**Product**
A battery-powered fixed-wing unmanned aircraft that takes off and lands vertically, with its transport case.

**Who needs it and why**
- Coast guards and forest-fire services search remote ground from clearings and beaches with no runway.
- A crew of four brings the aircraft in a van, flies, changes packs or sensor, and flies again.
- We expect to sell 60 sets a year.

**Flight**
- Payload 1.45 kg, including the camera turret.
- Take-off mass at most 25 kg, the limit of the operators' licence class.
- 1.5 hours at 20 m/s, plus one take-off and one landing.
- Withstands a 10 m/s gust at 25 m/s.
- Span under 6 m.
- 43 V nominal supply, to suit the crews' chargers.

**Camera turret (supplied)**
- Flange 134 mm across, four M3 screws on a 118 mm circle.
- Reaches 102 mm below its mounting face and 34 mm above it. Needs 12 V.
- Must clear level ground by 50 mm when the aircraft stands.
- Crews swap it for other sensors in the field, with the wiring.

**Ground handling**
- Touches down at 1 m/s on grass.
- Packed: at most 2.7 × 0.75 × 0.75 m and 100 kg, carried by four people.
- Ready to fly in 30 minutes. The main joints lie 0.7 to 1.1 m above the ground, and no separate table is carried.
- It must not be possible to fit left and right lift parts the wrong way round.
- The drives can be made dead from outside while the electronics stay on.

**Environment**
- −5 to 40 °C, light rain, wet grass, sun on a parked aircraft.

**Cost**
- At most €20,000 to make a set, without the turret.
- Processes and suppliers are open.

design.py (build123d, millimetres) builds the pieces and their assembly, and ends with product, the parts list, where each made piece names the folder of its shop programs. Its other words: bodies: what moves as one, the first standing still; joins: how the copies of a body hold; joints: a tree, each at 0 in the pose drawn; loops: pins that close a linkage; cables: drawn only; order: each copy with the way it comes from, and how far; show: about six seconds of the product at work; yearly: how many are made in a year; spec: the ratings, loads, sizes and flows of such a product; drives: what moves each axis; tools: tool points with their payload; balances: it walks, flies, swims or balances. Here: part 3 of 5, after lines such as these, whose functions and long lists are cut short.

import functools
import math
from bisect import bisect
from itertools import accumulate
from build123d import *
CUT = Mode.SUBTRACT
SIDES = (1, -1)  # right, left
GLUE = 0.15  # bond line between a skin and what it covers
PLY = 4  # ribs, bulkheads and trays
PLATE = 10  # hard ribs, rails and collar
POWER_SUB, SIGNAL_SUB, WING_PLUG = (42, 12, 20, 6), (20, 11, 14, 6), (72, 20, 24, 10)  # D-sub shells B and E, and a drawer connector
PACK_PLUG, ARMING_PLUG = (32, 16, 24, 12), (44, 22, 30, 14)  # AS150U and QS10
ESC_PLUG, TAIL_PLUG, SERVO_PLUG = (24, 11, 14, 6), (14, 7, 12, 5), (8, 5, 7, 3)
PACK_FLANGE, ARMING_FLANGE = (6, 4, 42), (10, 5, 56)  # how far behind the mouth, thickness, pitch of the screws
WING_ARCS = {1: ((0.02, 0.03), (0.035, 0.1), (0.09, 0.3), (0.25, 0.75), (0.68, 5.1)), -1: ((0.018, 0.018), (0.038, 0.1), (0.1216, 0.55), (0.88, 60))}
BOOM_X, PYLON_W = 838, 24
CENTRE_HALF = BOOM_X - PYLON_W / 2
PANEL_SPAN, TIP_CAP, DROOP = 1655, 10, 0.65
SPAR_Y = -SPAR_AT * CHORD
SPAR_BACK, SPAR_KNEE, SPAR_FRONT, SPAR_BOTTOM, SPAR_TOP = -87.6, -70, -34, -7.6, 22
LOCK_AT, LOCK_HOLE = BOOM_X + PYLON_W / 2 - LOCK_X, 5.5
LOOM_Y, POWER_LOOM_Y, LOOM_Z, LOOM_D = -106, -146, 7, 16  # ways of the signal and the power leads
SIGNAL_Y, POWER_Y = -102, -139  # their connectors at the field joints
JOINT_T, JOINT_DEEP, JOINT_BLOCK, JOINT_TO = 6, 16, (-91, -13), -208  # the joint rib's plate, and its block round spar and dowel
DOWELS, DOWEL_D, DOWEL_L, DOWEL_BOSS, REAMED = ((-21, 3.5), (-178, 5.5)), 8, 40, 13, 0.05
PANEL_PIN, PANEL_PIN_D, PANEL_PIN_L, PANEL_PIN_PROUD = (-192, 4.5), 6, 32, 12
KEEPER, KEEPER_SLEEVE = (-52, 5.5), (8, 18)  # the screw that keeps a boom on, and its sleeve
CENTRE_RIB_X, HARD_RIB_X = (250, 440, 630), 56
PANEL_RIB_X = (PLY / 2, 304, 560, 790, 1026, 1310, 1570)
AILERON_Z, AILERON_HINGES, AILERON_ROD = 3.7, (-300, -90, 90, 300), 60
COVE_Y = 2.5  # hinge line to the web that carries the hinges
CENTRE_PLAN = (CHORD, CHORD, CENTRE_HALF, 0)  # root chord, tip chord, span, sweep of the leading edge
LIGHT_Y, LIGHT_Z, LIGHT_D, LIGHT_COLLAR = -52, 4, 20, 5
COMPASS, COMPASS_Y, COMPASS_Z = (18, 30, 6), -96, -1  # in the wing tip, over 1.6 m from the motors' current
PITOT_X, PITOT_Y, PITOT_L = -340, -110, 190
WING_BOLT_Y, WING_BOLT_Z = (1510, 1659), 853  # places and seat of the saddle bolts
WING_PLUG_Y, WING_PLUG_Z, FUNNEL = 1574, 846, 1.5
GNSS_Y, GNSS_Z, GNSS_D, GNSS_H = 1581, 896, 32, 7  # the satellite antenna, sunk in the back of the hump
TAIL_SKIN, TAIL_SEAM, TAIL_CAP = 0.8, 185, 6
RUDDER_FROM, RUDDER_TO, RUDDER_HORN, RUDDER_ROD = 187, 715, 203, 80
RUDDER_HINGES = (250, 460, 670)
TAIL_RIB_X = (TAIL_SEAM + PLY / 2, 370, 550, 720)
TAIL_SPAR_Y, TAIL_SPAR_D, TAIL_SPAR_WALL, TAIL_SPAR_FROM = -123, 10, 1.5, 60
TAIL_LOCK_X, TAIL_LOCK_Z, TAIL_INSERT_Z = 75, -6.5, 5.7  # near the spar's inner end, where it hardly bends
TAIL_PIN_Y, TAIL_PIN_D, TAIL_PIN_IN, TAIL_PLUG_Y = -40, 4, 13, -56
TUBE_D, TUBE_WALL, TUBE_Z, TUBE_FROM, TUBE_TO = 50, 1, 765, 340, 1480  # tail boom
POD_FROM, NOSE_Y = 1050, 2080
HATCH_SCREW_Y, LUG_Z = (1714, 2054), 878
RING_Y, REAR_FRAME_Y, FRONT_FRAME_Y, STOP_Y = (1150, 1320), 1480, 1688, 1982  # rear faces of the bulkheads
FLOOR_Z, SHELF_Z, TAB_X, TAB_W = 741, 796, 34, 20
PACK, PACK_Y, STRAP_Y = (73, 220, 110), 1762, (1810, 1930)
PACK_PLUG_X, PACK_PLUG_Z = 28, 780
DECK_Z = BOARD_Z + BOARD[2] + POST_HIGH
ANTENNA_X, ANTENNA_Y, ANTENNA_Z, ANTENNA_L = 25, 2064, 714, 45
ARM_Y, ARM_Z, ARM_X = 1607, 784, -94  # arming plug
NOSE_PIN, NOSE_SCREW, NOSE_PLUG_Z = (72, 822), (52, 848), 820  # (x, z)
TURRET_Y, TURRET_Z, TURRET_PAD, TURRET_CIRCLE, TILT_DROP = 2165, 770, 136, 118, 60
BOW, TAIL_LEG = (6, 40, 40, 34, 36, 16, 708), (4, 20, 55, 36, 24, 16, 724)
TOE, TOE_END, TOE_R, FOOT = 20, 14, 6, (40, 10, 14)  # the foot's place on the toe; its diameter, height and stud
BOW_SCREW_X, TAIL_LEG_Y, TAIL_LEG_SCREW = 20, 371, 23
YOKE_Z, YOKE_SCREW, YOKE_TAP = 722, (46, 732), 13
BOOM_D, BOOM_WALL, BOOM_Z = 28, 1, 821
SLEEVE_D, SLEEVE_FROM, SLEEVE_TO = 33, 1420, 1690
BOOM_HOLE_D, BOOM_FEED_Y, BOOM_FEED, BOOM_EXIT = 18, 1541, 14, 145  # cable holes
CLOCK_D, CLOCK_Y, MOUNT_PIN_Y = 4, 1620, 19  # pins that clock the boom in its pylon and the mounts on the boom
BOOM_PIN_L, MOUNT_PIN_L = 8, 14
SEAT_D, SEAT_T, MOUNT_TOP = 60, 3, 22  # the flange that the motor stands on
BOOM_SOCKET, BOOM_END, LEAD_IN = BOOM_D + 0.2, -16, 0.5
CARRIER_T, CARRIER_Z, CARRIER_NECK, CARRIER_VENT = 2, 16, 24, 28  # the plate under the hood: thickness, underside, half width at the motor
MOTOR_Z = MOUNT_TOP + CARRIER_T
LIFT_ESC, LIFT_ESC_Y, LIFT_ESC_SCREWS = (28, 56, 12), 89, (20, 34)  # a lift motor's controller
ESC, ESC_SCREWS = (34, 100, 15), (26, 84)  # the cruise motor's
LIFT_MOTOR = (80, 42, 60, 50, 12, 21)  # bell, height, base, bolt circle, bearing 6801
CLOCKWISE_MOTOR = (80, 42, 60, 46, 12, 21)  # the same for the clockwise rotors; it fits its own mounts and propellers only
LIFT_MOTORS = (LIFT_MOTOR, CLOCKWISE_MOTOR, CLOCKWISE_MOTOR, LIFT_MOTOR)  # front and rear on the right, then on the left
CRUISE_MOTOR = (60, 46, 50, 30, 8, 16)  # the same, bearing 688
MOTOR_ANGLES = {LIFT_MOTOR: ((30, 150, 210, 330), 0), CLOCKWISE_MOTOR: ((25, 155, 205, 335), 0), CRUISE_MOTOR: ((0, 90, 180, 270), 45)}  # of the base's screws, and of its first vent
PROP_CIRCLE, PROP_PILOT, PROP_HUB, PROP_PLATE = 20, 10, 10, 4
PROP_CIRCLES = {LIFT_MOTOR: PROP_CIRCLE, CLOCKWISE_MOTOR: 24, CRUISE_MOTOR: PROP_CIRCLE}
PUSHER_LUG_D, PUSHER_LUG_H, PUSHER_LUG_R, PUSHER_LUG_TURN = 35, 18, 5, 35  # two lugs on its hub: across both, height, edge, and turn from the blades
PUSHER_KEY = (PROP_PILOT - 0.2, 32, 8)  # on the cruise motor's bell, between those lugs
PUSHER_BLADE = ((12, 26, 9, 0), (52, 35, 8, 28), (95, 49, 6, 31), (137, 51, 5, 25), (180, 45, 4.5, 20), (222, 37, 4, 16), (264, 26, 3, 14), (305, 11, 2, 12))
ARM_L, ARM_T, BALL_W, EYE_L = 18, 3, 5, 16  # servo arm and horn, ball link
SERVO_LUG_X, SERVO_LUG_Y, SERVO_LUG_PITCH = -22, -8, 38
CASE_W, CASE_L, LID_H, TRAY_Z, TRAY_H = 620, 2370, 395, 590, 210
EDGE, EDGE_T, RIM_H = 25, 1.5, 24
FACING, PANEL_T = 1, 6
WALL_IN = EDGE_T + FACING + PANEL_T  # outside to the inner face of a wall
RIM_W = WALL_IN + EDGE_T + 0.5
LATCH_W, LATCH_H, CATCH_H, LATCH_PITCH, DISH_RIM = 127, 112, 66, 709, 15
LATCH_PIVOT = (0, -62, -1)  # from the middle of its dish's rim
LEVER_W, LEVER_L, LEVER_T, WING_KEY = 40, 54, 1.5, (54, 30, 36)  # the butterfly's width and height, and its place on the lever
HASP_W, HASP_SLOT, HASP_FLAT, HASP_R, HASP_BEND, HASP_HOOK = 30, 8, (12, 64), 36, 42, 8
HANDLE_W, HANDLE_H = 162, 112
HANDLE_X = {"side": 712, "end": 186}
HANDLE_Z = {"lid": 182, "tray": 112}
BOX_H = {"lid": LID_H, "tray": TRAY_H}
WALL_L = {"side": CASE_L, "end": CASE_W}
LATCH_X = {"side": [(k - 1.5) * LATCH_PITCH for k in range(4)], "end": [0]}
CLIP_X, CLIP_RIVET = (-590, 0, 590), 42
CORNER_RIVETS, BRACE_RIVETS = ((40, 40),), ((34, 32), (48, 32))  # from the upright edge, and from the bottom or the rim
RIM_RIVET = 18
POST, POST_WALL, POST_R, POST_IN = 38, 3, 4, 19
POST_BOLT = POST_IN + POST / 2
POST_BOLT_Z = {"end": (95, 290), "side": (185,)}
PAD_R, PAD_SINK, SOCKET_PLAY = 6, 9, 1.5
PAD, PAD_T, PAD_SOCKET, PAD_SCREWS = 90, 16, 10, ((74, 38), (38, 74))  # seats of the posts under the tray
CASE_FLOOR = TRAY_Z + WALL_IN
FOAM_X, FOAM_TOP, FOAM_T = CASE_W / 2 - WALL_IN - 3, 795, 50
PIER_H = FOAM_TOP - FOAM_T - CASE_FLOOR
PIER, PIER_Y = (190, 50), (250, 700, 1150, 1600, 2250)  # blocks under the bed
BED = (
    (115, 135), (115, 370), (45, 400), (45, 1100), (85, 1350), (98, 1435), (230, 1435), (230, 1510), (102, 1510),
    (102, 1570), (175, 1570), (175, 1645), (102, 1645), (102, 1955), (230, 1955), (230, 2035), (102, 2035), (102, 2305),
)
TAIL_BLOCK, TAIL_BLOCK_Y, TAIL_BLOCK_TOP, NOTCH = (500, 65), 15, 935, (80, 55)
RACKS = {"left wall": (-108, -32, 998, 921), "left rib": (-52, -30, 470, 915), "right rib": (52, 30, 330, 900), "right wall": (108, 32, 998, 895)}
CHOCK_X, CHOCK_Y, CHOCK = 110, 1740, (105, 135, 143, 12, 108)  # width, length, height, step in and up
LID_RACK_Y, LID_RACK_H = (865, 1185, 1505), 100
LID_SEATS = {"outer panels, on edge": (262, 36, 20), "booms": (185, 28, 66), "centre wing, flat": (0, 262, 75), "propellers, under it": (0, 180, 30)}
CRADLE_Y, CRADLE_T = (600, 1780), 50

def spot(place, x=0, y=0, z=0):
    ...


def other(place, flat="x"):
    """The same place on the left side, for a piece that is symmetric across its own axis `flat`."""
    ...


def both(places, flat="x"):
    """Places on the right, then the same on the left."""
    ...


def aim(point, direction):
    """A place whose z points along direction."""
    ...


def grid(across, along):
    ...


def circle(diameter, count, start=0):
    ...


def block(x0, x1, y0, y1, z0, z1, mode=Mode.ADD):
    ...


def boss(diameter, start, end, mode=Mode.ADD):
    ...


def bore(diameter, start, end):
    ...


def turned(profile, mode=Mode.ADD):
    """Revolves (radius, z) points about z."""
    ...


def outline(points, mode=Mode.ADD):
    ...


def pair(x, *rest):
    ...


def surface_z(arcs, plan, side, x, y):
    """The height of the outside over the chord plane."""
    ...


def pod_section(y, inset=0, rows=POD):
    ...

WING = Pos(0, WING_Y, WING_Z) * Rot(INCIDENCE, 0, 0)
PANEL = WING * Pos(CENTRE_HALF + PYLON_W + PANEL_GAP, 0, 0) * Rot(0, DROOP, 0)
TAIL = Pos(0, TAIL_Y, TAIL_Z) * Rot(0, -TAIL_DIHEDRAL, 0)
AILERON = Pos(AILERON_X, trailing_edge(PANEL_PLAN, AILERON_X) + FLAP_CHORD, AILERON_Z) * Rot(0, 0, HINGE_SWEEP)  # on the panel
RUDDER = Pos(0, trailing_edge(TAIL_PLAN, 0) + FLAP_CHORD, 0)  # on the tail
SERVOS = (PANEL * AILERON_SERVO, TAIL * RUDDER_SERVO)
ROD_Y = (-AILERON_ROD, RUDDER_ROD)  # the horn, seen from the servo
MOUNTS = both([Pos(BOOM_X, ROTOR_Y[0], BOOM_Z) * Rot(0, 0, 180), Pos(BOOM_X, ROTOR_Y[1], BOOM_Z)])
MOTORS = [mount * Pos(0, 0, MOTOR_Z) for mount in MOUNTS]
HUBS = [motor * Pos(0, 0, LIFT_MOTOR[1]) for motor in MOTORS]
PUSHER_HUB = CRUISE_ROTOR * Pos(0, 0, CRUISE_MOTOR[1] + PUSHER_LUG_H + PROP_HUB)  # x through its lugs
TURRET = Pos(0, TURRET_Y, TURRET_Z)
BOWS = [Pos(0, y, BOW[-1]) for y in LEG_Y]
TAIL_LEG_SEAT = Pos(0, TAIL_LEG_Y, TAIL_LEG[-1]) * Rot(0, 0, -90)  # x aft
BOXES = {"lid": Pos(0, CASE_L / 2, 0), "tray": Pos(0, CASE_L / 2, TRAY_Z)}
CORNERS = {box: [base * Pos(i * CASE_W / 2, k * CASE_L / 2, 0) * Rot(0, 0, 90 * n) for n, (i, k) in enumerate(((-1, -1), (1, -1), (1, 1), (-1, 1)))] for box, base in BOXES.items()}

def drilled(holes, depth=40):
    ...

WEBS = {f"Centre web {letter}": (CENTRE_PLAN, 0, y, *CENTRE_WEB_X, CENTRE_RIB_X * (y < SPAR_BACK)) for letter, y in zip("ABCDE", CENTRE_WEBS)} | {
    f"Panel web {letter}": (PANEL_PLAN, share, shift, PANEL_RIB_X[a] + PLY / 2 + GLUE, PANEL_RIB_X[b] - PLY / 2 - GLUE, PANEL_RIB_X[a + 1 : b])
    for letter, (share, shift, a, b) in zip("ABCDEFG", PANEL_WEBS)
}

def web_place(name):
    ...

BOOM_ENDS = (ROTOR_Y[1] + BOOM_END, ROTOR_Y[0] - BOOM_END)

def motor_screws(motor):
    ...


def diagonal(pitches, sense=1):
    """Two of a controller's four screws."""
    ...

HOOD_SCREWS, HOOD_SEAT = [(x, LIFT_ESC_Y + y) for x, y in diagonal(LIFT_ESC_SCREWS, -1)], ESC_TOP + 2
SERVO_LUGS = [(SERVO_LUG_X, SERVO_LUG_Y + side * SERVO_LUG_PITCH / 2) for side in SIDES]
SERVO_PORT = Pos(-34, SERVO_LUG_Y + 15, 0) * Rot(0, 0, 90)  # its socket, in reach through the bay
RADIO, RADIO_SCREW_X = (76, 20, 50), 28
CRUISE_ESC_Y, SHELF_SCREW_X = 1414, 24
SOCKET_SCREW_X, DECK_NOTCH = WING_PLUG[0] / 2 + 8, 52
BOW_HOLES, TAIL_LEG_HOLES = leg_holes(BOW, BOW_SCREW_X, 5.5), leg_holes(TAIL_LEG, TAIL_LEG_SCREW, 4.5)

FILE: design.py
# ================================================================ bought units of the aircraft
def make_motor_base(motor):
    _, height, base, _, _, outside = motor
    top, seat = height - 10, outside / 2
    with BuildPart() as part:
        turned([(seat, 0), (base / 2, 0), (base / 2, 6), (seat + 2.5, 6), (seat + 2.5, top), (seat, top), (seat, top - 5), (seat - 2, top - 5), (seat - 2, 8), (seat, 8)])
        for x, y in motor_screws(motor):
            bore(4, (x, y, 0), (x, y, 6))
        for x, y in circle(base - 14, 4, MOTOR_ANGLES[motor][1]):
            bore(10, (x, y, 0), (x, y, 6))
    return part.part


def make_motor_winding(motor):
    bell, height, _, _, _, outside = motor
    with BuildPart() as part:
        with BuildSketch(Plane.XY.offset(10)):
            Circle(bell / 2 - 5)
            Circle(outside / 2 + 2.5, mode=CUT)
            with PolarLocations(bell / 2 - 9, 18):
                Rectangle(14, 2, mode=CUT)
        extrude(amount=height - 21)
    return part.part


def make_motor_bearing(motor):
    inner, outer = motor[4] / 2, motor[5] / 2
    with BuildPart() as part:
        turned([(inner, 0), (inner + 1.3, 0), (inner + 1.3, 0.5), (outer - 1.3, 0.5), (outer - 1.3, 0), (outer, 0), (outer, 5), (outer - 1.3, 5), (outer - 1.3, 4.5), (inner + 1.3, 4.5), (inner + 1.3, 5), (inner, 5)])
    return part.part


def make_motor_bell(motor):
    """Magnet ring, vented top, shaft with its retainer, and the propeller's pilot; the cruise motor's has a key across it."""
    bell, height, _, _, shaft, _ = motor
    r, s, pilot = bell / 2, shaft / 2 - 0.02, PROP_PILOT / 2 - 0.03
    with BuildPart() as part:
        turned([(0, 0.5), (s + 1.2, 0.5), (s + 1.2, 2.95), (s, 2.95), (s, height - 9.95), (s + 1.2, height - 9.95), (s + 1.2, height - 8.5), (r - 4.5, height - 8.5), (r - 4.5, 8), (r, 8), (r, height - 7), (r - 2, height - 5.5), (18, height), (pilot, height), (pilot, height + 4.5), (pilot - 0.5, height + 5), (0, height + 5)])
        with BuildSketch(Plane.XY.offset(height - 10)):
            with PolarLocations((r + 14) / 2, 6):
                RectangleRounded(r - 24, r / 2.6, 2.5)
        extrude(amount=12, mode=CUT)
        if motor == CRUISE_MOTOR:
            add(housing(*PUSHER_KEY).moved(Pos(0, 0, height)))
            boss(2 * pilot, (0, 0, height), (0, 0, height + PUSHER_LUG_H + 5))
            chamfer(part.faces().sort_by(Axis.Z)[-1].edges(), LEAD_IN)
        for x, y in circle(PROP_CIRCLES[motor], 2):
            bore(4, (x, y, height - 9), (x, y, height))
    return part.part


def make_propeller(rows, hand, lugs=False):
    """Two blades along y; it pulls toward +z when it turns anticlockwise (hand 1) or clockwise (-1) seen from there."""
    with BuildPart(mode=Mode.PRIVATE) as blade:
        for radius, chord, thickness, angle in rows:
            with BuildSketch(Plane(Pos(0, radius, PROP_HUB / 2) * Rot(0, hand * angle, 0) * Rot(90, 0, 0))):
                lead = -hand * (0.4 if angle else 0.5) * chord
                with BuildLine():
                    ends = (lead, -thickness / 2), (lead + hand * chord, -thickness / 2)
                    ThreePointArc(ends[0], (lead + hand * chord / 2, thickness / 2), ends[1])
                    Line(*ends)
                make_face()
        loft()
    with BuildPart() as part:
        Cylinder(21, PROP_HUB, align=(Align.CENTER, Align.CENTER, Align.MIN))
        add([blade.part, blade.part.rotate(Axis.Z, 180)])
        turn = Rot(0, 0, (90 + PUSHER_LUG_TURN) * lugs)
        if lugs:
            with BuildPart(mode=Mode.PRIVATE) as both_lugs:
                boss(PUSHER_LUG_D, (0, 0, PROP_HUB), (0, 0, PROP_HUB + PUSHER_LUG_H))
                fillet(both_lugs.edges().sort_by(Axis.Z)[-1], PUSHER_LUG_R)
                block(-PROP_PILOT / 2 - 0.1, PROP_PILOT / 2 + 0.1, -40, 40, 0, 40, CUT)
                chamfer(both_lugs.edges().filter_by(GeomType.LINE).group_by(Axis.Z)[-1], 1)
            add(both_lugs.part.moved(turn))
        bore(PROP_PILOT, (0, 0, -5), (0, 0, 40))
        for x, y in circle(PROP_CIRCLES[LIFT_MOTOR if hand > 0 else CLOCKWISE_MOTOR], 2):
            bore(4.2, spot(turn, x, y, -5), spot(turn, x, y, 40))
    return part.part


def make_pusher():
    """The two lugs on its hub straddle the key of the cruise motor, which drives it."""
    return make_propeller(PUSHER_BLADE, 1, lugs=True)


def esc_ports(size):
    """A controller's sockets for the supply, and for the motor."""
    return [Pos(0, side * size[1] / 2, size[2] / 2) * Rot(0, 0, side * 90) for side in SIDES]


def make_controller():
    """The cruise motor's finned controller, screwed from below."""
    with BuildPart() as part:
        add(housing(*ESC, 4))
        fillet(part.edges().group_by(Axis.Z)[-1], 2)
        for x in (-9, -3, 3, 9):
            block(x - 1.2, x + 1.2, -42, 42, ESC[2] - 3, ESC[2], CUT)
        for x, y in diagonal(ESC_SCREWS):
            bore(3, (x, y, 0), (x, y, 8))
        add([tongue(ESC_PLUG, well=True).moved(port) for port in esc_ports(ESC)], mode=CUT)
    return part.part


def make_lift_controller():
    """Potted in a flat case, which is cooled through its base and has four tapped holes right through."""
    with BuildPart() as part:
        add(housing(*LIFT_ESC))
        for x, y in grid(*LIFT_ESC_SCREWS):
            bore(3, (x, y, 0), (x, y, LIFT_ESC[2]))
        add([tongue(ESC_PLUG, well=True).moved(port) for port in esc_ports(LIFT_ESC)], mode=CUT)
    return part.part


def make_servo():
    with BuildPart() as part:
        block(-39, -5, SERVO_LUG_Y - 15, SERVO_LUG_Y + 15, -5, 5)
        fillet(part.edges().filter_by(Axis.X), 1)
        boss(9, (-5, 0, 0), (-2.5, 0, 0))
        block(SERVO_LUG_X - 5, SERVO_LUG_X + 5, SERVO_LUG_Y - 23, SERVO_LUG_Y + 23, -1, 1)
        for x, y in SERVO_LUGS:
            bore(2.4, (x, y, -2), (x, y, 2))
        bore(5.05, (-14, 0, 0), (0, 0, 0))
        bore(7, (-14, 0, 0), (-11, 0, 0))
        add(tongue(SERVO_PLUG, well=True).moved(SERVO_PORT), mode=CUT)
    return part.part


def make_servo_arm():
    with BuildPart() as part:
        with BuildSketch(Plane.YZ):
            Circle(4.5)
            SlotCenterPoint((0, -ARM_L / 2), (0, 0), 6)
            with Locations((0, -ARM_L)):
                Circle(1, mode=CUT)
        extrude(amount=ARM_T / 2, both=True)
        boss(5, (-12, 0, 0), (0, 0, 0))
        boss(6.8, (-13.9, 0, 0), (-11.1, 0, 0))
    return part.part


def make_link_ball():
    with BuildPart() as part:
        Sphere(3, rotation=(0, 90, 0))
        block(-BALL_W / 2, BALL_W / 2, -5, 5, -5, 5, Mode.INTERSECT)
        bore(2.05, (-5, 0, 0), (5, 0, 0))
    return part.part


def make_link_eye():
    """Its shank points to +y."""
    with BuildPart() as part:
        boss(8.5, (-1.5, 0, 0), (1.5, 0, 0))
        block(-1.5, 1.5, 0, 8, -2, 2)
        boss(4.4, (0, 6, 0), (0, EYE_L, 0))
        Sphere(3.04, rotation=(0, 90, 0), mode=CUT)
        bore(2.5, (0, 7, 0), (0, EYE_L, 0))
    return part.part


def make_hinge_fork():
    with BuildPart() as part:
        boss(4.4, (-2, 0, 0), (2, 0, 0))
        boss(4, (0, 0, 0), (0, 12, 0))
        block(-0.85, 0.85, -3, 2.4, -3, 3, CUT)
        boss(1.5, (-2, 0, 0), (2, 0, 0))
    return part.part


def make_hinge_eye():
    with BuildPart() as part:
        boss(4.4, (-0.75, 0, 0), (0.75, 0, 0))
        block(-0.75, 0.75, -4, 0, -1.4, 1.4)
        boss(4, (0, -3, 0), (0, -18, 0))
        bore(1.56, (-2, 0, 0), (2, 0, 0))
    return part.part


def tongue(size, well=False):
    """The keyed tongue of a plug, from x = 0 toward -x, with its lead-in; or the well that takes it."""
    width, height, _, reach = size
    rim, play = min(height / 4, 2), (0.1 if size == SERVO_PLUG else 0.25) * well
    a, b, key = width / 2 - rim + play, height / 2 - 0.75 * rim + play, 0.75 * rim
    with BuildPart() as part:
        with BuildSketch(Plane.YZ):
            outline([(-a, -b), (a, -b), (a - key, b), (key - a, b)])
        extrude(amount=reach + 2 * play, dir=(-1, 0, 0))
        if not well:
            chamfer(part.faces().sort_by(Axis.X)[0].edges(), rim / 2)
    return part.part

def shell(size, x0, x1):
    with BuildPart() as part:
        block(x0, x1, -size[0] / 2, size[0] / 2, -size[1] / 2, size[1] / 2)
        fillet(part.edges().filter_by(Axis.X), min(size[1] / 4, 2))
    return part.part


def make_socket(size, flange=None):
    """Its mouth lies at x = 0; a flange has two tapped holes."""
    with BuildPart() as part:
        add(shell(size, -size[2], 0))
        if flange:
            behind, thickness, pitch = flange
            block(-behind, -behind - thickness, -pitch / 2 - 4, pitch / 2 + 4, -size[1] / 2, size[1] / 2)
            for y, in pair(pitch / 2):
                bore(3, (-behind, y, 0), (-behind - thickness, y, 0))
        add(tongue(size, well=True), mode=CUT)
    return part.part


def make_plug(size):
    with BuildPart() as part:
        add([shell(size, 0, size[2]), tongue(size)])
    return part.part


def make_feed_through():
    """Takes the panel's leads through a pylon."""
    with BuildPart() as part:
        add([shell(SIGNAL_SUB, -PYLON_W / 2, PYLON_W / 2), tongue(SIGNAL_SUB).moved(Pos(-PYLON_W / 2, 0, 0))])
        mirror(about=Plane.YZ)
    return part.part


def make_arming_plug():
    with BuildPart() as part:
        add(make_plug(ARMING_PLUG))
        with Locations((ARMING_PLUG[2], 0, 0)):
            Torus(10, 2.5)
    return part.part


DOWNWARD = Rot(0, 0, 90) * Rot(0, -90, 0)  # a connector whose tongue points down


def make_wing_plug():
    with BuildPart() as part:
        add(make_plug(WING_PLUG).moved(DOWNWARD))
        with Locations(Pos(0, -WING_PLUG_Y, -WING_PLUG_Z) * WING):  # its foot is bonded to the spar, and fits between the hard ribs
            for half, y in ((WING_PLUG[0] / 2 - 4, LOOM_Y), (HARD_RIB_X - PLATE / 2 - GLUE, SPAR_BACK - 3)):
                block(-half, half, y, SPAR_BACK - 0.1, -2, 12)
    return part.part


def make_wing_socket():
    """It floats 1.3 each way on the bushes in its flange, which are drawn as one with it"""
    (width, depth, _, _), mouth = WING_PLUG, WING_PLUG_Z - DECK_Z - PLY - 0.3
    with BuildPart() as part:
        add(housing(width + 4, depth + 4, mouth))
        add(housing(2 * SOCKET_SCREW_X + 10, depth + 4, 4))
        add(tongue(WING_PLUG, well=True).moved(Pos(0, 0, mouth) * DOWNWARD), mode=CUT)
        chamfer(part.faces().sort_by(Axis.Z)[-1].inner_wires()[0].edges(), FUNNEL)
        for x, in pair(SOCKET_SCREW_X):
            bore(3.2, (x, 0, 0), (x, 0, 4))
    return part.part


def housing(width, length, height, radius=3):
    with BuildPart() as part:
        with BuildSketch():
            RectangleRounded(width, length, radius)
        extrude(amount=height)
    return part.part


def make_pack():
    with BuildPart() as part:
        Box(*PACK, align=(Align.CENTER, Align.MIN, Align.MIN))
        fillet(part.edges().filter_by(Axis.X), 9)
    return part.part


def make_strap():
    with BuildPart() as part:
        with BuildSketch(Plane.XZ):
            with Locations((0, (PACK[2] + PLY) / 2)):
                RectangleRounded(2 * PACK[0] + 4, PACK[2] + PLY + 3, 1.5)
                Rectangle(2 * PACK[0] + 1, PACK[2] + PLY, mode=CUT)
        extrude(amount=12.5, both=True)
    return part.part


def make_autopilot():
    with BuildPart() as part:
        add(housing(56, 72, 12))
        add(housing(38, 38, 32, 4))
        for y in (-24, -8, 8, 24):
            block(-29, 29, y - 5, y + 5, 4, 9)
    return part.part


def make_radio():
    """Its back lies at y = 0."""
    with BuildPart() as part:
        block(-RADIO[0] / 2, RADIO[0] / 2, -RADIO[1], 0, -RADIO[2] / 2, RADIO[2] / 2)
        for x in range(-30, 31, 10):
            block(x - 2, x + 2, -RADIO[1], 4 - RADIO[1], -30, 30, CUT)
        for side in SIDES:
            bore(3, (side * RADIO_SCREW_X, 0, 0), (side * RADIO_SCREW_X, -8, 0))
    return part.part


def make_antenna():
    """Its shoulder lies at z = 0."""
    with BuildPart() as part:
        turned([(0, 12), (3.1, 12), (3.1, 0), (5.5, 0), (5.5, -18), (4, 2 - ANTENNA_L), (0, -ANTENNA_L)])
    return part.part


def make_rangefinder():
    with BuildPart() as part:
        add(housing(44, 22, 24))
        for side in SIDES:
            bore(13, (side * 11, 0, 0), (side * 11, 0, 2))
    return part.part


def make_rangefinder_pad():
    """Takes up the belly's curve and seals round the two lenses."""
    with BuildPart() as part:
        with BuildSketch():
            RectangleRounded(44, 22, 3)
            with GridLocations(22, 1, 2, 1):
                Circle(6.5, mode=CUT)
        extrude(amount=-3)
    return part.part


def make_gnss():
    with BuildPart() as part:
        Cylinder(GNSS_D / 2, GNSS_H, align=(Align.CENTER, Align.CENTER, Align.MIN))
        fillet(part.edges().sort_by(Axis.Z)[-1], 3)
    return part.part


def make_pitot():
    """Its flange lies at z = 0."""
    with BuildPart() as part:
        boss(8, (0, 0, 6), (0, 0, -42))
        boss(20, (0, 0, 0), (0, 0, -1.5))
        boss(6, (0, 0, -37), (0, PITOT_L, -37))
        bore(2, (0, PITOT_L - 20, -37), (0, PITOT_L, -37))
    return part.part


def make_tip_light():
    """Its head stands on z = LIGHT_COLLAR."""
    with BuildPart() as part:
        turned([(0, -24), (4, -24), (4, LIGHT_COLLAR), (LIGHT_D / 2, LIGHT_COLLAR), (LIGHT_D / 2, 8), (7, 14), (3, 19), (0, 20)])
    return part.part


def make_turret_base():
    with BuildPart() as part:
        turned([(15, -3), (TURRET_PAD / 2 - 1, -3), (TURRET_PAD / 2 - 1, 0), (48, 0), (48, 34), (0, 34), (0, 16), (22, 16), (22, 10), (15, 10)])
        for x, y in circle(TURRET_CIRCLE, 4, 45):
            bore(3.4, (x, y, -3), (x, y, 0))
    return part.part


def make_turret_yoke():
    with BuildPart() as part:
        turned([(0, -TILT_DROP - 22), (40, -TILT_DROP - 22), (50, -TILT_DROP - 8), (50, -3.5), (14.95, -3.5), (14.95, 10.05), (21.5, 10.05), (21.5, 15.9), (0, 15.9)])
        block(-36, 36, -60, 60, -120, -16, CUT)
        bore(16.05, (-44, 0, -TILT_DROP), (44, 0, -TILT_DROP))
    return part.part


CAMERAS = ((14, 26), (-16, 20))  # x and diameter of the day and the thermal window


def make_turret_ball():
    with BuildPart() as part:
        Sphere(42, rotation=(0, 90, 0))
        block(-35.9, 35.9, -50, 31, -50, 50, Mode.INTERSECT)
        boss(16, (-43.5, 0, 0), (43.5, 0, 0))
        for x, diameter in CAMERAS:
            bore(diameter, (x, 28, 0), (x, 40, 0))
    return part.part


def disc(diameter, thickness, hole=0):
    with BuildPart() as part:
        with BuildSketch():
            Circle(diameter / 2)
            if hole:
                Circle(hole / 2, mode=CUT)
        extrude(amount=thickness)
    return part.part


def make_foot():
    """Its back lies at z = 0."""
    diameter, height, stud = FOOT
    with BuildPart() as part:
        turned([(0, -height), (diameter / 2 - 3, -height), (diameter / 2, 3 - height), (diameter / 2, 0), (2.5, 0), (2.5, stud - 0.5), (2, stud), (0, stud)])
    return part.part


def make_bush(hole, wall):
    inner, outer = hole / 2 - 1, hole / 2 + 0.15
    with BuildPart() as part:
        turned([(inner, 0), (outer, 0), (outer, wall), (outer + 1, wall), (outer + 1, wall + 1.5), (inner, wall + 1.5)])
    return part.part


def make_boom_grommet():
    """As it sits in the boom's wall, whose axis is y. Its collar props the controller's carrier, and its neck passes through it."""
    with BuildPart() as part:
        boss(BOOM_HOLE_D + 5, (0, 0, 0), (0, 0, CARRIER_Z))
        bore(BOOM_D, (0, -20, 0), (0, 20, 0))
        with BuildPart():
            boss(BOOM_HOLE_D + 0.2, (0, 0, 0), (0, 0, CARRIER_Z + CARRIER_T + 0.5))
            bore(BOOM_D - 2 * BOOM_WALL - 3, (0, -20, 0), (0, 20, 0))
        bore(BOOM_HOLE_D - 3, (0, 0, 0), (0, 0, BOOM_D))
    return part.part


def make_standoff(length, stud=0):
    with BuildPart() as part:
        with BuildSketch():
            RegularPolygon(2.75, 6, major_radius=False)
        extrude(amount=length)
        bore(3, (0, 0, max(length - 10, 0)), (0, 0, length))
        if stud:
            boss(3, (0, 0, 0), (0, 0, -stud))
    return part.part


# ================================================================ standard parts
HEADS = {"ISO4762": {2: (3.8, 2), 3: (5.5, 3), 4: (7, 4), 5: (8.5, 5)}, "ISO7380": {3: (5.7, 1.65), 4: (7.6, 2.2), 5: (9.5, 2.75), 6: (10.5, 3.3)}, "TAPPING": {2.2: (4.2, 1.8), 2.9: (5.5, 2.4)}}


@functools.cache
def make_screw(standard, d, length):
    head, height = HEADS[standard][d]
    crown = head / 2 - 0.3 if standard == "ISO4762" else head / 4
    with BuildPart() as part:
        turned([(0, -length), (d / 2 - 0.3, -length), (d / 2, 0.3 - length), (d / 2, 0), (head / 2, 0), (head / 2, height * (0.9 if crown > head / 3 else 0.4)), (crown, height), (0, height)])
        with BuildSketch(Plane.XY.offset(height)):
            RegularPolygon(0.3 * d, 6, major_radius=False)
        extrude(amount=-height / 2, mode=CUT)
    return part.part


def make_thumb_screw(length):
    """DIN 464, M4."""
    with BuildPart() as part:
        turned([(0, -length), (1.7, -length), (2, 0.3 - length), (2, 0), (4, 0), (4, 6), (8, 6), (8, 9.5), (0, 9.5)])
    return part.part


def make_sunk_screw(length):
    with BuildPart() as part:
        turned([(0, -length), (1.6, -length), (2, 0.4 - length), (2, -2.48), (4.48, 0), (0, 0)])
    return part.part


def make_nut(d, across, height):
    with BuildPart() as part:
        with BuildSketch():
            RegularPolygon(across / 2, 6, major_radius=False)
            Circle(d / 2, mode=CUT)
        extrude(amount=height)
    return part.part


def make_rivet(grip):
    with BuildPart() as part:
        turned([(0, 2.4), (2.3, 1.6), (3.5, 0), (2, 0), (2, -grip), (3.5, -grip), (2.3, -grip - 1.6), (0, -grip - 2.4)])
    return part.part


def pin(diameter, z0, z1, hole=0):
    with BuildPart() as part:
        boss(diameter, (0, 0, z0), (0, 0, z1))
        if hole:
            bore(hole, (0, 0, z0), (0, 0, z1))
        else:
            chamfer(part.edges().filter_by(GeomType.CIRCLE), diameter / 10)
    return part.part


# ================================================================ case
HANDLE_RIVETS = [(x, side * (HANDLE_H / 2 - 7)) for x in (-63, -21, 21, 63) for side in SIDES] + pair(HANDLE_W / 2 - 7, 0)
DISH_H = {"tray": LATCH_H, "lid": CATCH_H}
DISH_RIVETS = {box: [p for z in rows for p in pair(LATCH_W / 2 - 7, -z)] + pair(24, 7 - DISH_H[box]) for box, rows in (("tray", (20, 60, 98)), ("lid", (20, 52)))}


def handle_spots(box, kind):
    return [(side * HANDLE_X[kind], HANDLE_Z[box]) for side in SIDES]


def dish_rivets(box, kind):
    """Rivets of a wall's handles and latches."""
    handles = [(x + u, z + v) for x, z in handle_spots(box, kind) for u, v in HANDLE_RIVETS]
    return handles + [(x + u, BOX_H[box] + v) for x in LATCH_X[kind] for u, v in DISH_RIVETS[box]]


def fitting_rivets(box, kind):
    """Rivets of a wall's corners, braces and edge clips."""
    half = WALL_L[kind] / 2
    clips = [(x, CLIP_RIVET) for x in CLIP_X if kind == "side"]
    return [p for x, z in (*CORNER_RIVETS, *((x, BOX_H[box] - z) for x, z in BRACE_RIVETS)) for p in pair(half - x, z)] + clips


def rim_rivets(box, kind):
    """One midway between each two latches."""
    return [((a + b) / 2, BOX_H[box] - RIM_RIVET) for a, b in zip(LATCH_X[kind], LATCH_X[kind][1:])]


def post_bolts(box, kind):
    return [p for z in POST_BOLT_Z[kind] for p in pair(WALL_L[kind] / 2 - POST_BOLT, z) if box == "lid"]


def wall_holes(box, kind):
    return [(*p, 4.2) for p in dish_rivets(box, kind) + fitting_rivets(box, kind) + rim_rivets(box, kind)] + [(*p, 6.6) for p in post_bolts(box, kind)]


def make_wall(box, kind, facing=False):
    """A wall of plywood, or its black facing; z = 0 is its inner face."""
    short = {"side": (EDGE_T + FACING, EDGE_T), "end": (WALL_IN, EDGE_T + FACING)}[kind][facing]
    top = BOX_H[box] - EDGE_T
    with BuildPart() as part:
        with BuildSketch():
            with Locations((0, (WALL_IN + top) / 2)):
                Rectangle(WALL_L[kind] - 2 * short, top - WALL_IN)
            with Locations(*handle_spots(box, kind)):
                RectangleRounded(HANDLE_W - 2 * DISH_RIM + 1, HANDLE_H - 2 * DISH_RIM + 1, 8, mode=CUT)
            with Locations(*[(x, BOX_H[box]) for x in LATCH_X[kind]]):
                RectangleRounded(LATCH_W - 2 * DISH_RIM + 1, 2 * (DISH_H[box] - DISH_RIM) + 1, 8, mode=CUT)
            for x, y, diameter in wall_holes(box, kind):
                with Locations((x, y)):
                    Circle(diameter / 2, mode=CUT)
        extrude(amount=FACING if facing else PANEL_T)
    return part.part


PAD_HOLES = [spot(BOXES["tray"].inverse() * corner, x, y)[:2] for corner in CORNERS["tray"] for x, y in PAD_SCREWS]


def make_floor(box, facing=False):
    with BuildPart() as part:
        with BuildSketch():
            Rectangle(CASE_W - 2 * EDGE_T, CASE_L - 2 * EDGE_T)
            if box == "tray":
                with Locations(*PAD_HOLES):
                    Circle(2.25, mode=CUT)
        extrude(amount=FACING if facing else PANEL_T)
    return part.part


def make_edging(length):
    """Angle along z, with its corner on the axis."""
    with BuildPart() as part:
        with BuildSketch():
            outline([(0, 0), (EDGE, 0), (EDGE, EDGE_T), (EDGE_T, EDGE_T), (EDGE_T, EDGE), (0, EDGE)])
        extrude(amount=length)
    return part.part


def make_rim(length, riveted=False):
    with BuildPart() as part:
        with BuildSketch():
            Rectangle(RIM_W, RIM_H, align=(Align.CENTER, Align.MIN))
            with Locations((0, EDGE_T)):
                Rectangle(RIM_W - 2 * EDGE_T, RIM_H, align=(Align.CENTER, Align.MIN), mode=CUT)
        extrude(amount=length)
        if riveted:
            bore(4.2, (-RIM_W, RIM_RIVET, length / 2), (RIM_W, RIM_RIVET, length / 2))
    return part.part


def rim_spans(kind):
    """From and to of the rim's lengths between corners and latches."""
    half = WALL_L[kind] / 2 - RIM_W - 0.4
    stops = [-half, *(x + side * (LATCH_W / 2 + 0.5) for x in LATCH_X[kind] for side in (-1, 1)), half]
    return list(zip(stops[::2], stops[1::2]))


POST_L = TRAY_Z - PAD_T + PAD_SOCKET - WALL_IN


POST_HOLES = [(10.2, (-x * POST / 2, -y * POST / 2, z - WALL_IN), (x, y, 0)) for kind, x, y in (("end", 0, 1), ("side", 1, 0)) for z in POST_BOLT_Z[kind]]


def make_post():
    with BuildPart() as part:
        with BuildSketch():
            RectangleRounded(POST, POST, POST_R)
            RectangleRounded(POST - 2 * POST_WALL, POST - 2 * POST_WALL, POST_R - POST_WALL, mode=CUT)
        extrude(amount=POST_L)
        drilled(POST_HOLES, POST)
    return part.part


def make_pad():
    """Foot under a corner of the tray, with the socket for a post; the corner is the origin."""
    with BuildPart() as part:
        with BuildSketch():
            with Locations((PAD / 2, PAD / 2)):
                RectangleRounded(PAD, PAD, PAD_R)
        extrude(amount=EDGE_T)
        extrude(part.faces().sort_by(Axis.Z)[0], PAD_T)
        block(-1, EDGE + 1, -1, PAD + 1, 0, 5, CUT)
        block(-1, PAD + 1, -1, EDGE + 1, 0, 5, CUT)
        with BuildSketch(Plane.XY.offset(-PAD_T)):
            with Locations((POST_BOLT, POST_BOLT)):
                RectangleRounded(POST + 2 * SOCKET_PLAY, POST + 2 * SOCKET_PLAY, POST_R + SOCKET_PLAY)
        extrude(amount=PAD_SOCKET, mode=CUT)
        with Locations(*[Pos(x, y, -PAD_T) * Rot(180, 0, 0) for x, y in PAD_SCREWS]):
            CounterSinkHole(2.25, PAD_SINK / 2, counter_sink_angle=90)
    return part.part


def dish(width, height, y):
    """A pressed dish whose flange lies on the wall at z = 0."""
    inner = (width - 2 * DISH_RIM, height - 2 * DISH_RIM)
    with BuildPart() as part:
        with Locations((0, y, 0)):
            add(housing(width, height, 1, 14))
        with Locations((0, y, -9.5)):
            add(housing(*inner, 10, 8))
        with Locations((0, y, -8.5)):
            add(housing(inner[0] - 2, inner[1] - 2, 12, 7), mode=CUT)
    return part.part


def make_handle():
    with BuildPart() as part:
        add(dish(HANDLE_W, HANDLE_H, 0))
        block(-44, 44, 8, 36, -9, -5)  # spring plate, with its rivets
        for x in (-33, -11, 11, 33):
            boss(6, (x, 31, -5), (x, 31, -3.5))
        boss(13, (-42, 18, -3), (42, 18, -3))
        with BuildLine() as bail:
            FilletPolyline((0, 18, -3), (54, 18, -3), (54, -24, 0), (-54, -24, 0), (-54, 18, -3), (-20, 18, -3), radius=9)
        with BuildSketch(Plane((0, 18, -3), z_dir=(1, 0, 0))):
            Circle(3.5)
        sweep(path=bail.line)
        for x, y in HANDLE_RIVETS:
            bore(4.2, (x, y, -1), (x, y, 2))
    return part.part


def make_handle_grip():
    with BuildPart() as part:
        boss(16, (-44, -24, 0), (44, -24, 0))
        bore(7, (-44, -24, 0), (44, -24, 0))
    return part.part


def latch_dish(box):
    """Half a dish, open at the rim, which is y = 0."""
    with BuildPart() as part:
        add(dish(LATCH_W, 2 * DISH_H[box], 0))
        block(-100, 100, 0, 200, -20, 20, CUT)
        for x, y in DISH_RIVETS[box]:
            bore(4.2, (x, y, -1), (x, y, 2))
    return part.part


def make_latch():
    """The dish of a butterfly latch, with the riveted bracket, pin and two wire coils that its lever hangs on."""
    _, y, z = LATCH_PIVOT
    with BuildPart() as part:
        add(latch_dish("tray"))
        with BuildSketch(Plane.XY.offset(-8.5)) as bracket:
            outline([(-27, y - 4), (27, y - 4), (27, y + 18), (12, y + 26), (-12, y + 26), (-27, y + 18)])
            fillet(bracket.vertices(), 3)
        extrude(amount=2)
        boss(4, (-38, y, z), (38, y, z))
        for side in SIDES:
            boss(7, (side * 11, y + 16, -7), (side * 11, y + 16, -4.5))
            block(side * (LEVER_W / 2 + 1), side * (LEVER_W / 2 + 3), y - 4, y + 10, -7, z + 4)
            with BuildSketch(Plane.YZ.offset(side * 33)):
                with Locations((y + 7, z + 1.5)):
                    Circle(10)
                    Circle(6.5, mode=CUT)
            extrude(amount=5, both=True)
    return part.part


def make_latch_lever():
    """The channel that the hasp slides in, along -y from its pin, with the cam's hub and the butterfly under it."""
    half, (width, height, at) = LEVER_W / 2, WING_KEY
    with BuildPart() as part:
        boss(8, (-half, 0, 0), (half, 0, 0))
        with BuildSketch(Plane.XZ.offset(HASP_FLAT[0])) as channel:
            with Locations((0, LEVER_T / 2)):
                RectangleRounded(LEVER_W, 3 * LEVER_T + 0.2, LEVER_T)
                Rectangle(HASP_W + 4.4, LEVER_T + 0.2, mode=CUT)
            Rectangle(HASP_W - 4, 10, align=(Align.CENTER, Align.MIN), mode=CUT)
        extrude(channel.sketch, LEVER_L - HASP_FLAT[0])
        block(-half + 2, half - 2, -HASP_FLAT[0], 0, -LEVER_T - 0.1, -0.1)
        boss(22, (0, -at, -1), (0, -at, -7))
        boss(6, (0, -at - 6, -1), (0, -at - 6, 2 * LEVER_T))  # the cam's pin
        with BuildSketch(Plane(Pos(0, -at, -5) * Rot(38, 0, 0))) as wing:
            outline([(-9, 0), (9, 0), (width / 2, -0.4 * height), (width / 2 - 3, -height), (0, 4 - height), (3 - width / 2, -height), (-width / 2, -0.4 * height)])
            fillet(wing.vertices().filter_by(lambda v: v.Y < 0), 8)
        extrude(amount=1, both=True)
        bore(4.1, (-half, 0, 0), (half, 0, 0))
    return part.part


def make_latch_hasp():
    """Slides in the lever; its slotted end curves away and ends in the hook that takes the catch."""
    (start, knee), at, wide = HASP_FLAT, WING_KEY[2], HASP_W / 2 + 2
    with BuildPart() as part:
        with BuildSketch(Plane.YZ):
            with BuildLine():
                flat = Line((-start, LEVER_T / 2), (-knee, LEVER_T / 2))
                bow = JernArc(flat @ 1, flat % 1, HASP_R, HASP_BEND)
                JernArc(bow @ 1, bow % 1, HASP_HOOK / 2, -170)
                offset(amount=LEVER_T / 2)
            make_face()
        extrude(amount=wide, both=True)
        for side in SIDES:
            block(side * HASP_W / 2, side * wide, -LEVER_L - 2, -2 * knee, -HASP_R, HASP_R, CUT)
        with BuildSketch():
            with Locations((0, -at - 6)):
                SlotOverall(18, 6.2)
            with Locations((0, -knee - 6)):
                SlotOverall(28, HASP_SLOT, rotation=90)
        extrude(amount=HASP_R, both=True, mode=CUT)
    return part.part


def make_catch():
    """The lid's dish, with the riveted keeper whose lip the hasp hooks under, and a guide for it at the rim."""
    with BuildPart() as part:
        add(latch_dish("lid"))
        with BuildSketch(Plane.XY.offset(-8.5)) as keeper:
            outline([(-32, -2), (-32, -14), (-18, -28), (18, -28), (32, -14), (32, -2)])
            fillet(keeper.vertices(), 3)
        extrude(amount=LEVER_T)
        with BuildSketch(Plane.YZ) as lip:
            outline([(-16, -7), (-26, -1), (-33, -1), (-33, -2.5), (-27, -2.5), (-27, -7)])
            fillet(lip.vertices().group_by(Axis.Y)[-1].sort_by(Axis.X)[-1], 4)
        extrude(amount=HASP_W / 2 + 1, both=True)
        block(-HASP_SLOT / 2 + 0.5, HASP_SLOT / 2 - 0.5, -12, -3, -7, -1)
        for x, in pair(24):
            boss(7, (x, -10, -7), (x, -10, -5))
    return part.part


def corner_fitting(shape, rivets, lid=0):
    """Two like leaves round an upright edge, stepped down to the facing at their rivets."""
    with BuildPart() as part:
        with BuildSketch(Plane.XZ) as leaf:
            outline(shape)
            fillet(leaf.vertices().filter_by(lambda v: v.X > 0), 6)
        extrude(amount=EDGE_T, dir=(0, -1, 0))
        for x, z in rivets:
            boss(13, (x, 0, z), (x, EDGE_T, z))
            bore(4.2, (x, -5, z), (x, 5, z))
        mirror(about=Plane((0, 0, 0), z_dir=(1, -1, 0)))
        if lid:
            block(-EDGE_T, lid, -EDGE_T, lid, 0, EDGE_T)
    return part.part


def make_case_corner():
    return corner_fitting([(-EDGE_T, 0), (46, 0), (46, 26), (54, 44), (44, 54), (26, 46), (-EDGE_T, 46)], CORNER_RIVETS)


def make_brace():
    return corner_fitting([(-EDGE_T, 0), (-EDGE_T, -52), (26, -52), (32, -41), (55, -41), (55, 0)], [(x, -z) for x, z in BRACE_RIVETS], RIM_W)


def make_edge_clip():
    with BuildPart() as part:
        with BuildSketch():
            outline([(-14, 0), (14, 0), (14, 26), (8, CLIP_RIVET), (-8, CLIP_RIVET), (-14, 26)])
            with Locations((0, CLIP_RIVET)):
                Circle(9)
        extrude(amount=EDGE_T)
        boss(13, (0, CLIP_RIVET, 0), (0, CLIP_RIVET, -EDGE_T))
        bore(4.2, (0, CLIP_RIVET, -5), (0, CLIP_RIVET, 5))
    return part.part


def make_foam_bed():
    """One of two like slabs; z = 0 is its middle plane."""
    with BuildPart() as part:
        with BuildSketch() as sketch:
            outline([(FOAM_X, BED[0][1]), (FOAM_X, BED[-1][1]), *BED[::-1]])
            fillet(sketch.vertices().filter_by(lambda v: v.X < FOAM_X), 12)
        extrude(amount=FOAM_T / 2, both=True)
    return part.part


def make_foam_pier():
    with BuildPart() as part:
        Box(*PIER, PIER_H, align=(Align.CENTER, Align.CENTER, Align.MIN))
    return part.part


def make_tail_block():
    height = TAIL_BLOCK_TOP - CASE_FLOOR
    with BuildPart() as part:
        with BuildSketch():
            Rectangle(TAIL_BLOCK[0], height, align=(Align.CENTER, Align.MIN))
            with Locations((0, height)):
                RectangleRounded(NOTCH[0], 2 * NOTCH[1], 10.5, mode=CUT)
        extrude(amount=TAIL_BLOCK[1])
    return part.part


def make_rack(name):
    _, width, length, top = RACKS[name]
    with BuildPart() as part:
        Box(abs(width), length, top - FOAM_TOP, align=(Align.CENTER, Align.MIN, Align.MIN))
    return part.part


def make_lid_rack():
    """Across the lid's floor; z runs along the case."""
    with BuildPart() as part:
        with BuildSketch():
            Rectangle(2 * FOAM_X, LID_RACK_H, align=(Align.CENTER, Align.MIN))
            for x, width, floor in LID_SEATS.values():
                with Locations(*pair(x, floor)):
                    RectangleRounded(width, 2 * LID_RACK_H, 12, align=(Align.CENTER, Align.MIN), mode=CUT)
        extrude(amount=FOAM_T / 2, both=True)
    return part.part


CHOCK_SECTION = [(0, 0), (CHOCK[0], 0), (CHOCK[0], CHOCK[2]), (CHOCK[3], CHOCK[2]), (CHOCK[3], CHOCK[4]), (0, CHOCK[4])]


def make_chock():
    with BuildPart() as part:
        with BuildSketch(Plane.XZ):
            outline(CHOCK_SECTION)
        extrude(amount=CHOCK[1] / 2, both=True)
    return part.part


def make_cradle(pod):
    """Stands on the tray's floor under the pod or the tail boom; y = 0 is its middle plane."""
    half, top = (BED[-1][0], 750) if pod else (BED[2][0], TUBE_Z - 5)
    with BuildPart() as part:
        block(-half, half, -CRADLE_T / 2, CRADLE_T / 2, CASE_FLOOR, top)
        if pod:
            extrude(Face(pod_section(CRADLE_Y[1], -0.1)).moved(Pos(0, -CRADLE_Y[1], 0)), CRADLE_T, both=True, mode=CUT)
        else:
            bore(TUBE_D, (0, -CRADLE_T, TUBE_Z), (0, CRADLE_T, TUBE_Z))
    return part.part


# ================================================================ where the copies stand
HOME, FLIP, ALONG_X, ALONG_Y = Location(), Rot(180, 0, 0), Rot(0, 90, 0), Rot(-90, 0, 0)
FORWARD, AFT, UP, DOWN = (0, 1, 0), (0, -1, 0), (0, 0, 1), (0, 0, -1)
HINGES = (PANEL * AILERON, TAIL * RUDDER)
HORNS = (HINGES[0], HINGES[1] * Pos(RUDDER_HORN, 0, 0))
PIN_HINGES = both([HINGES[0] * Pos(x, 0, 0) for x in AILERON_HINGES]) + both([HINGES[1] * Pos(x, 0, 0) for x in RUDDER_HINGES])
BALL_X, ROD_END = (ARM_T + BALL_W) / 2, 7.5
# A ball link's y points along its pushrod.
ARM_BALLS = [servo * Pos(BALL_X, 0, -ARM_L) * Rot(0, 0, 180 * (y < 0)) for servo, y in zip(SERVOS, ROD_Y)]
HORN_BALLS = [servo * Pos(BALL_X, y, -ARM_L) * Rot(0, 0, 180 * (y > 0)) for servo, y in zip(SERVOS, ROD_Y)]
ESC_SEAT = Pos(0, CRUISE_ESC_Y, SHELF_Z + PLY) * Rot(0, 0, 180)
BALL = TURRET * Pos(0, 0, -TILT_DROP)
PACK_PLUGS = [Pos(x, FRONT_FRAME_Y + PACK_FLANGE[0], PACK_PLUG_Z) * Rot(0, 0, 90) for x, in pair(PACK_PLUG_X)]
NOSE_PLUG = Pos(0, NOSE_Y, NOSE_PLUG_Z) * Rot(0, 0, 90)
ARM_PLUG = Pos(ARM_X, ARM_Y, ARM_Z) * Rot(0, 0, 180)
POWER_JOINT = both(WING * Pos(CENTRE_HALF, POWER_Y, LOOM_Z), "y")
KEEPERS = both(WING * Pos(CENTRE_HALF, *KEEPER) * ALONG_X)
TIP_LIGHT = PANEL * Pos(PANEL_SPAN + TIP_CAP, LIGHT_Y, LIGHT_Z) * ALONG_X
BOW_SEATS = [bow * Pos(x, 0, 0) for bow in BOWS for x, in pair(BOW_SCREW_X)]
TOES_AT = [(bow * Pos(x, 0, z), BOW[0]) for bow in BOWS for _, x, z in BOW_HOLES[2:]] + [(TAIL_LEG_SEAT * Pos(x, 0, z), TAIL_LEG[0]) for _, x, z in TAIL_LEG_HOLES[2:]]
YOKE_SEATS = both(aim((YOKE_SCREW[0], STOP_Y, YOKE_SCREW[1]), AFT))
LUGS = [Pos(0, y, LUG_Z) * Rot(0, 0, turn) for y, turn in zip(HATCH_SCREW_Y, (0, 180))]


def on(places, *spots, z=0, turn=HOME):
    """The given (x, y) spots on each place, at height z."""
    return [place * Pos(x, y, z) * turn for place in places for x, y in spots or [(0, 0)]]


def on_rails(y, heights, direction):
    """Screws along both rails."""
    return both(aim((HARD_RIB_X, y, z), direction) for z in heights)


def under_wing(y):
    return surface_z(WING_ARCS, CENTRE_PLAN, -1, 0, y)


def controls(places, flat="x"):
    """Right and left aileron, then right and left ruddervator."""
    return [copy for place in places for copy in both(place, flat)]


LIFT_ESCS = on(MOUNTS, (0, LIFT_ESC_Y), z=CARRIER_Z + CARRIER_T)
AIRCRAFT = {
    "Centre upper skin": [WING],
    "Centre lower skin": [WING],
    "Centre spar": [WING],
    "Centre rib": both(WING * Pos(x, 0, 0) for x in CENTRE_RIB_X),
    **{name: both((WING if "Centre" in name else PANEL) * web_place(name), "y") for name in WEBS},
    "Right joint rib": [WING * Pos(CENTRE_HALF, 0, 0)],
    "Left joint rib": [WING * Pos(-CENTRE_HALF, 0, 0)],
    "Hard rib": both(WING * Pos(HARD_RIB_X, 0, 0)),
    "Rib bush": both(WING * Pos(HARD_RIB_X - PLATE / 2, y, LOOM_Z) * ALONG_X for y in (LOOM_Y, POWER_LOOM_Y)),
    "Fairing": [HOME],
    "Satellite antenna": [Pos(0, GNSS_Y, GNSS_Z)],
    "Pitot": [WING * Pos(PITOT_X, PITOT_Y, under_wing(PITOT_Y) - GLUE) * Rot(math.degrees(math.atan(under_wing(PITOT_Y + 0.5) - under_wing(PITOT_Y - 0.5))), 0, 0)],

    "Wing plug": [Pos(0, WING_PLUG_Y, WING_PLUG_Z)],
    "Wing bolt": both(Pos(HARD_RIB_X, y, WING_BOLT_Z) for y in WING_BOLT_Y),
    "Joint socket": POWER_JOINT,
    "Signal socket": both(WING * Pos(CENTRE_HALF, SIGNAL_Y, LOOM_Z), "y"),
    "Lock screw": both(WING * Pos(LOCK_AT, SPAR_Y, SPAR_BOTTOM) * FLIP),
    "Right upper skin": [PANEL],
    "Right lower skin": [PANEL],
    "Left upper skin": [other(PANEL)],
    "Left lower skin": [other(PANEL)],
    "Panel spar": both(PANEL * Pos(0, SPAR_Y, 0), "y"),
    **{f"Panel rib {letter}": both(PANEL * Pos(x, 0, 0)) for letter, x in zip("ABCDEFG", PANEL_RIB_X)},
    "Panel socket": both(PANEL * Pos(0, SIGNAL_Y, LOOM_Z) * Rot(0, 0, 180), "y"),
    "Aileron web": both(HINGES[0] * Pos(0, COVE_Y + PLY / 2, 0), "y"),
    "Aileron": both(HINGES[0]),
    "Aileron horn": both(HORNS[0]),
    "Right wing tip": [PANEL],
    "Left wing tip": [other(PANEL)],
    "Right tip light": [TIP_LIGHT],
    "Left tip light": [other(TIP_LIGHT)],
    "Light collar": both(TIP_LIGHT),
    "Compass": both(PANEL * Pos(PANEL_SPAN + 5 - COMPASS[0] / 2, COMPASS_Y, COMPASS_Z + 0.1)),
    "Right wing servo frame": [SERVOS[0]],
    "Left wing servo frame": [other(SERVOS[0])],
    "Pylon": both(WING * Pos(BOOM_X, 0, 0)),
    "Dowel": both(WING * Pos(CENTRE_HALF - JOINT_DEEP - 1, y, z) * ALONG_X for y, z in DOWELS),
    "Panel pin": both(WING * Pos(BOOM_X + PYLON_W / 2 + PANEL_PIN_PROUD - PANEL_PIN_L, *PANEL_PIN) * ALONG_X),
    "Keeper sleeve": KEEPERS,
    "Keeper screw": on(KEEPERS, z=KEEPER_SLEEVE[1]),
    "Boom plug": POWER_JOINT,
    "Feed-through": both(WING * Pos(BOOM_X, SIGNAL_Y, LOOM_Z)),
    "Boom": both(Pos(BOOM_X, BOOM_ENDS[0], BOOM_Z) * ALONG_Y),
    "Boom pin": both(Pos(BOOM_X, CLOCK_Y, BOOM_Z - SLEEVE_D / 2)),
    "Mount pin": on(MOUNTS, (0, MOUNT_PIN_Y), z=MOTOR_Z - 0.2 - MOUNT_PIN_L),
    "Boom grommet": on(MOUNTS, (0, BOOM_EXIT)),
    "Anticlockwise mount": MOUNTS[::3],
    "Clockwise mount": MOUNTS[1:3],
    "Controller carrier": MOUNTS,
    "Controller hood": MOUNTS,
    "Hood screw": on(MOUNTS, *HOOD_SCREWS, z=HOOD_SEAT),
    "Anticlockwise motor base": MOTORS[::3],
    "Anticlockwise motor winding": MOTORS[::3],
    "Anticlockwise motor bearing": [motor * Pos(0, 0, z) for motor in MOTORS[::3] for z in (3, LIFT_MOTOR[1] - 15)],
    "Anticlockwise motor bell": MOTORS[::3],
    "Clockwise motor base": MOTORS[1:3],
    "Clockwise motor winding": MOTORS[1:3],
    "Clockwise motor bearing": [motor * Pos(0, 0, z) for motor in MOTORS[1:3] for z in (3, CLOCKWISE_MOTOR[1] - 15)],
    "Clockwise motor bell": MOTORS[1:3],
    "Lift motor screw": [screw for mount, motor in zip(MOUNTS, LIFT_MOTORS) for screw in on([mount], *motor_screws(motor), z=MOUNT_TOP - SEAT_T, turn=FLIP)],
    "Lift controller": LIFT_ESCS,
    "Lift controller screw": on(LIFT_ESCS, *diagonal(LIFT_ESC_SCREWS), z=-CARRIER_T, turn=FLIP),
    "Motor controller": [ESC_SEAT],
    "Controller plug": [seat * port for seats, size in ((LIFT_ESCS, LIFT_ESC), ([ESC_SEAT], ESC)) for seat in seats for port in esc_ports(size)],
    "Controller screw": on([ESC_SEAT], *diagonal(ESC_SCREWS), z=-PLY, turn=FLIP),
    "Anticlockwise propeller": [HUBS[0], HUBS[3]],
    "Clockwise propeller": [HUBS[1], HUBS[2]],
    "Propeller plate": [hub * Pos(0, 0, PROP_HUB) * Rot(0, 0, 90 * (motor == CLOCKWISE_MOTOR)) for hub, motor in zip(HUBS, LIFT_MOTORS)] + [PUSHER_HUB],
    "Propeller screw": [screw for hub, motor in zip(HUBS, LIFT_MOTORS) for screw in on([hub], *circle(PROP_CIRCLES[motor], 2), z=PROP_HUB + PROP_PLATE)],
    "Tail root": [HOME],
    "Right tail stub": [TAIL],
    "Left tail stub": [other(TAIL)],
    "Tail boom": [Pos(0, TUBE_FROM, TUBE_Z) * ALONG_Y],
    "Right tail upper skin": [TAIL],
    "Right tail lower skin": [TAIL],
    "Left tail upper skin": [other(TAIL)],
    "Left tail lower skin": [other(TAIL)],
    **{f"Tail rib {letter}": both(TAIL * Pos(x, 0, 0)) for letter, x in zip("ABCD", TAIL_RIB_X)},
    "Tail spar": both(TAIL * Pos(TAIL_SPAR_FROM, TAIL_SPAR_Y, 0) * ALONG_X, "y"),
    "Tail pin": both(TAIL * Pos(TAIL_SEAM - TAIL_PIN_IN, TAIL_PIN_Y, 0) * ALONG_X),
    "Tail lock screw": both(TAIL * Pos(TAIL_LOCK_X, TAIL_SPAR_Y, TAIL_LOCK_Z) * FLIP),
    "Tail insert": both(TAIL * Pos(TAIL_LOCK_X, TAIL_SPAR_Y, TAIL_INSERT_Z + 5)),
    "Tail socket": both(TAIL * Pos(TAIL_SEAM, TAIL_PLUG_Y, 0), "y"),
    "Tail plug": both(TAIL * Pos(TAIL_SEAM, TAIL_PLUG_Y, 0), "y"),
    "Ruddervator web": both(HINGES[1] * Pos(0, COVE_Y + PLY / 2, 0), "y"),
    "Ruddervator": both(HINGES[1], "z"),
    "Ruddervator horn": both(HORNS[1]),
    "Tail tip": both(TAIL, "z"),
    "Right tail servo frame": [SERVOS[1]],
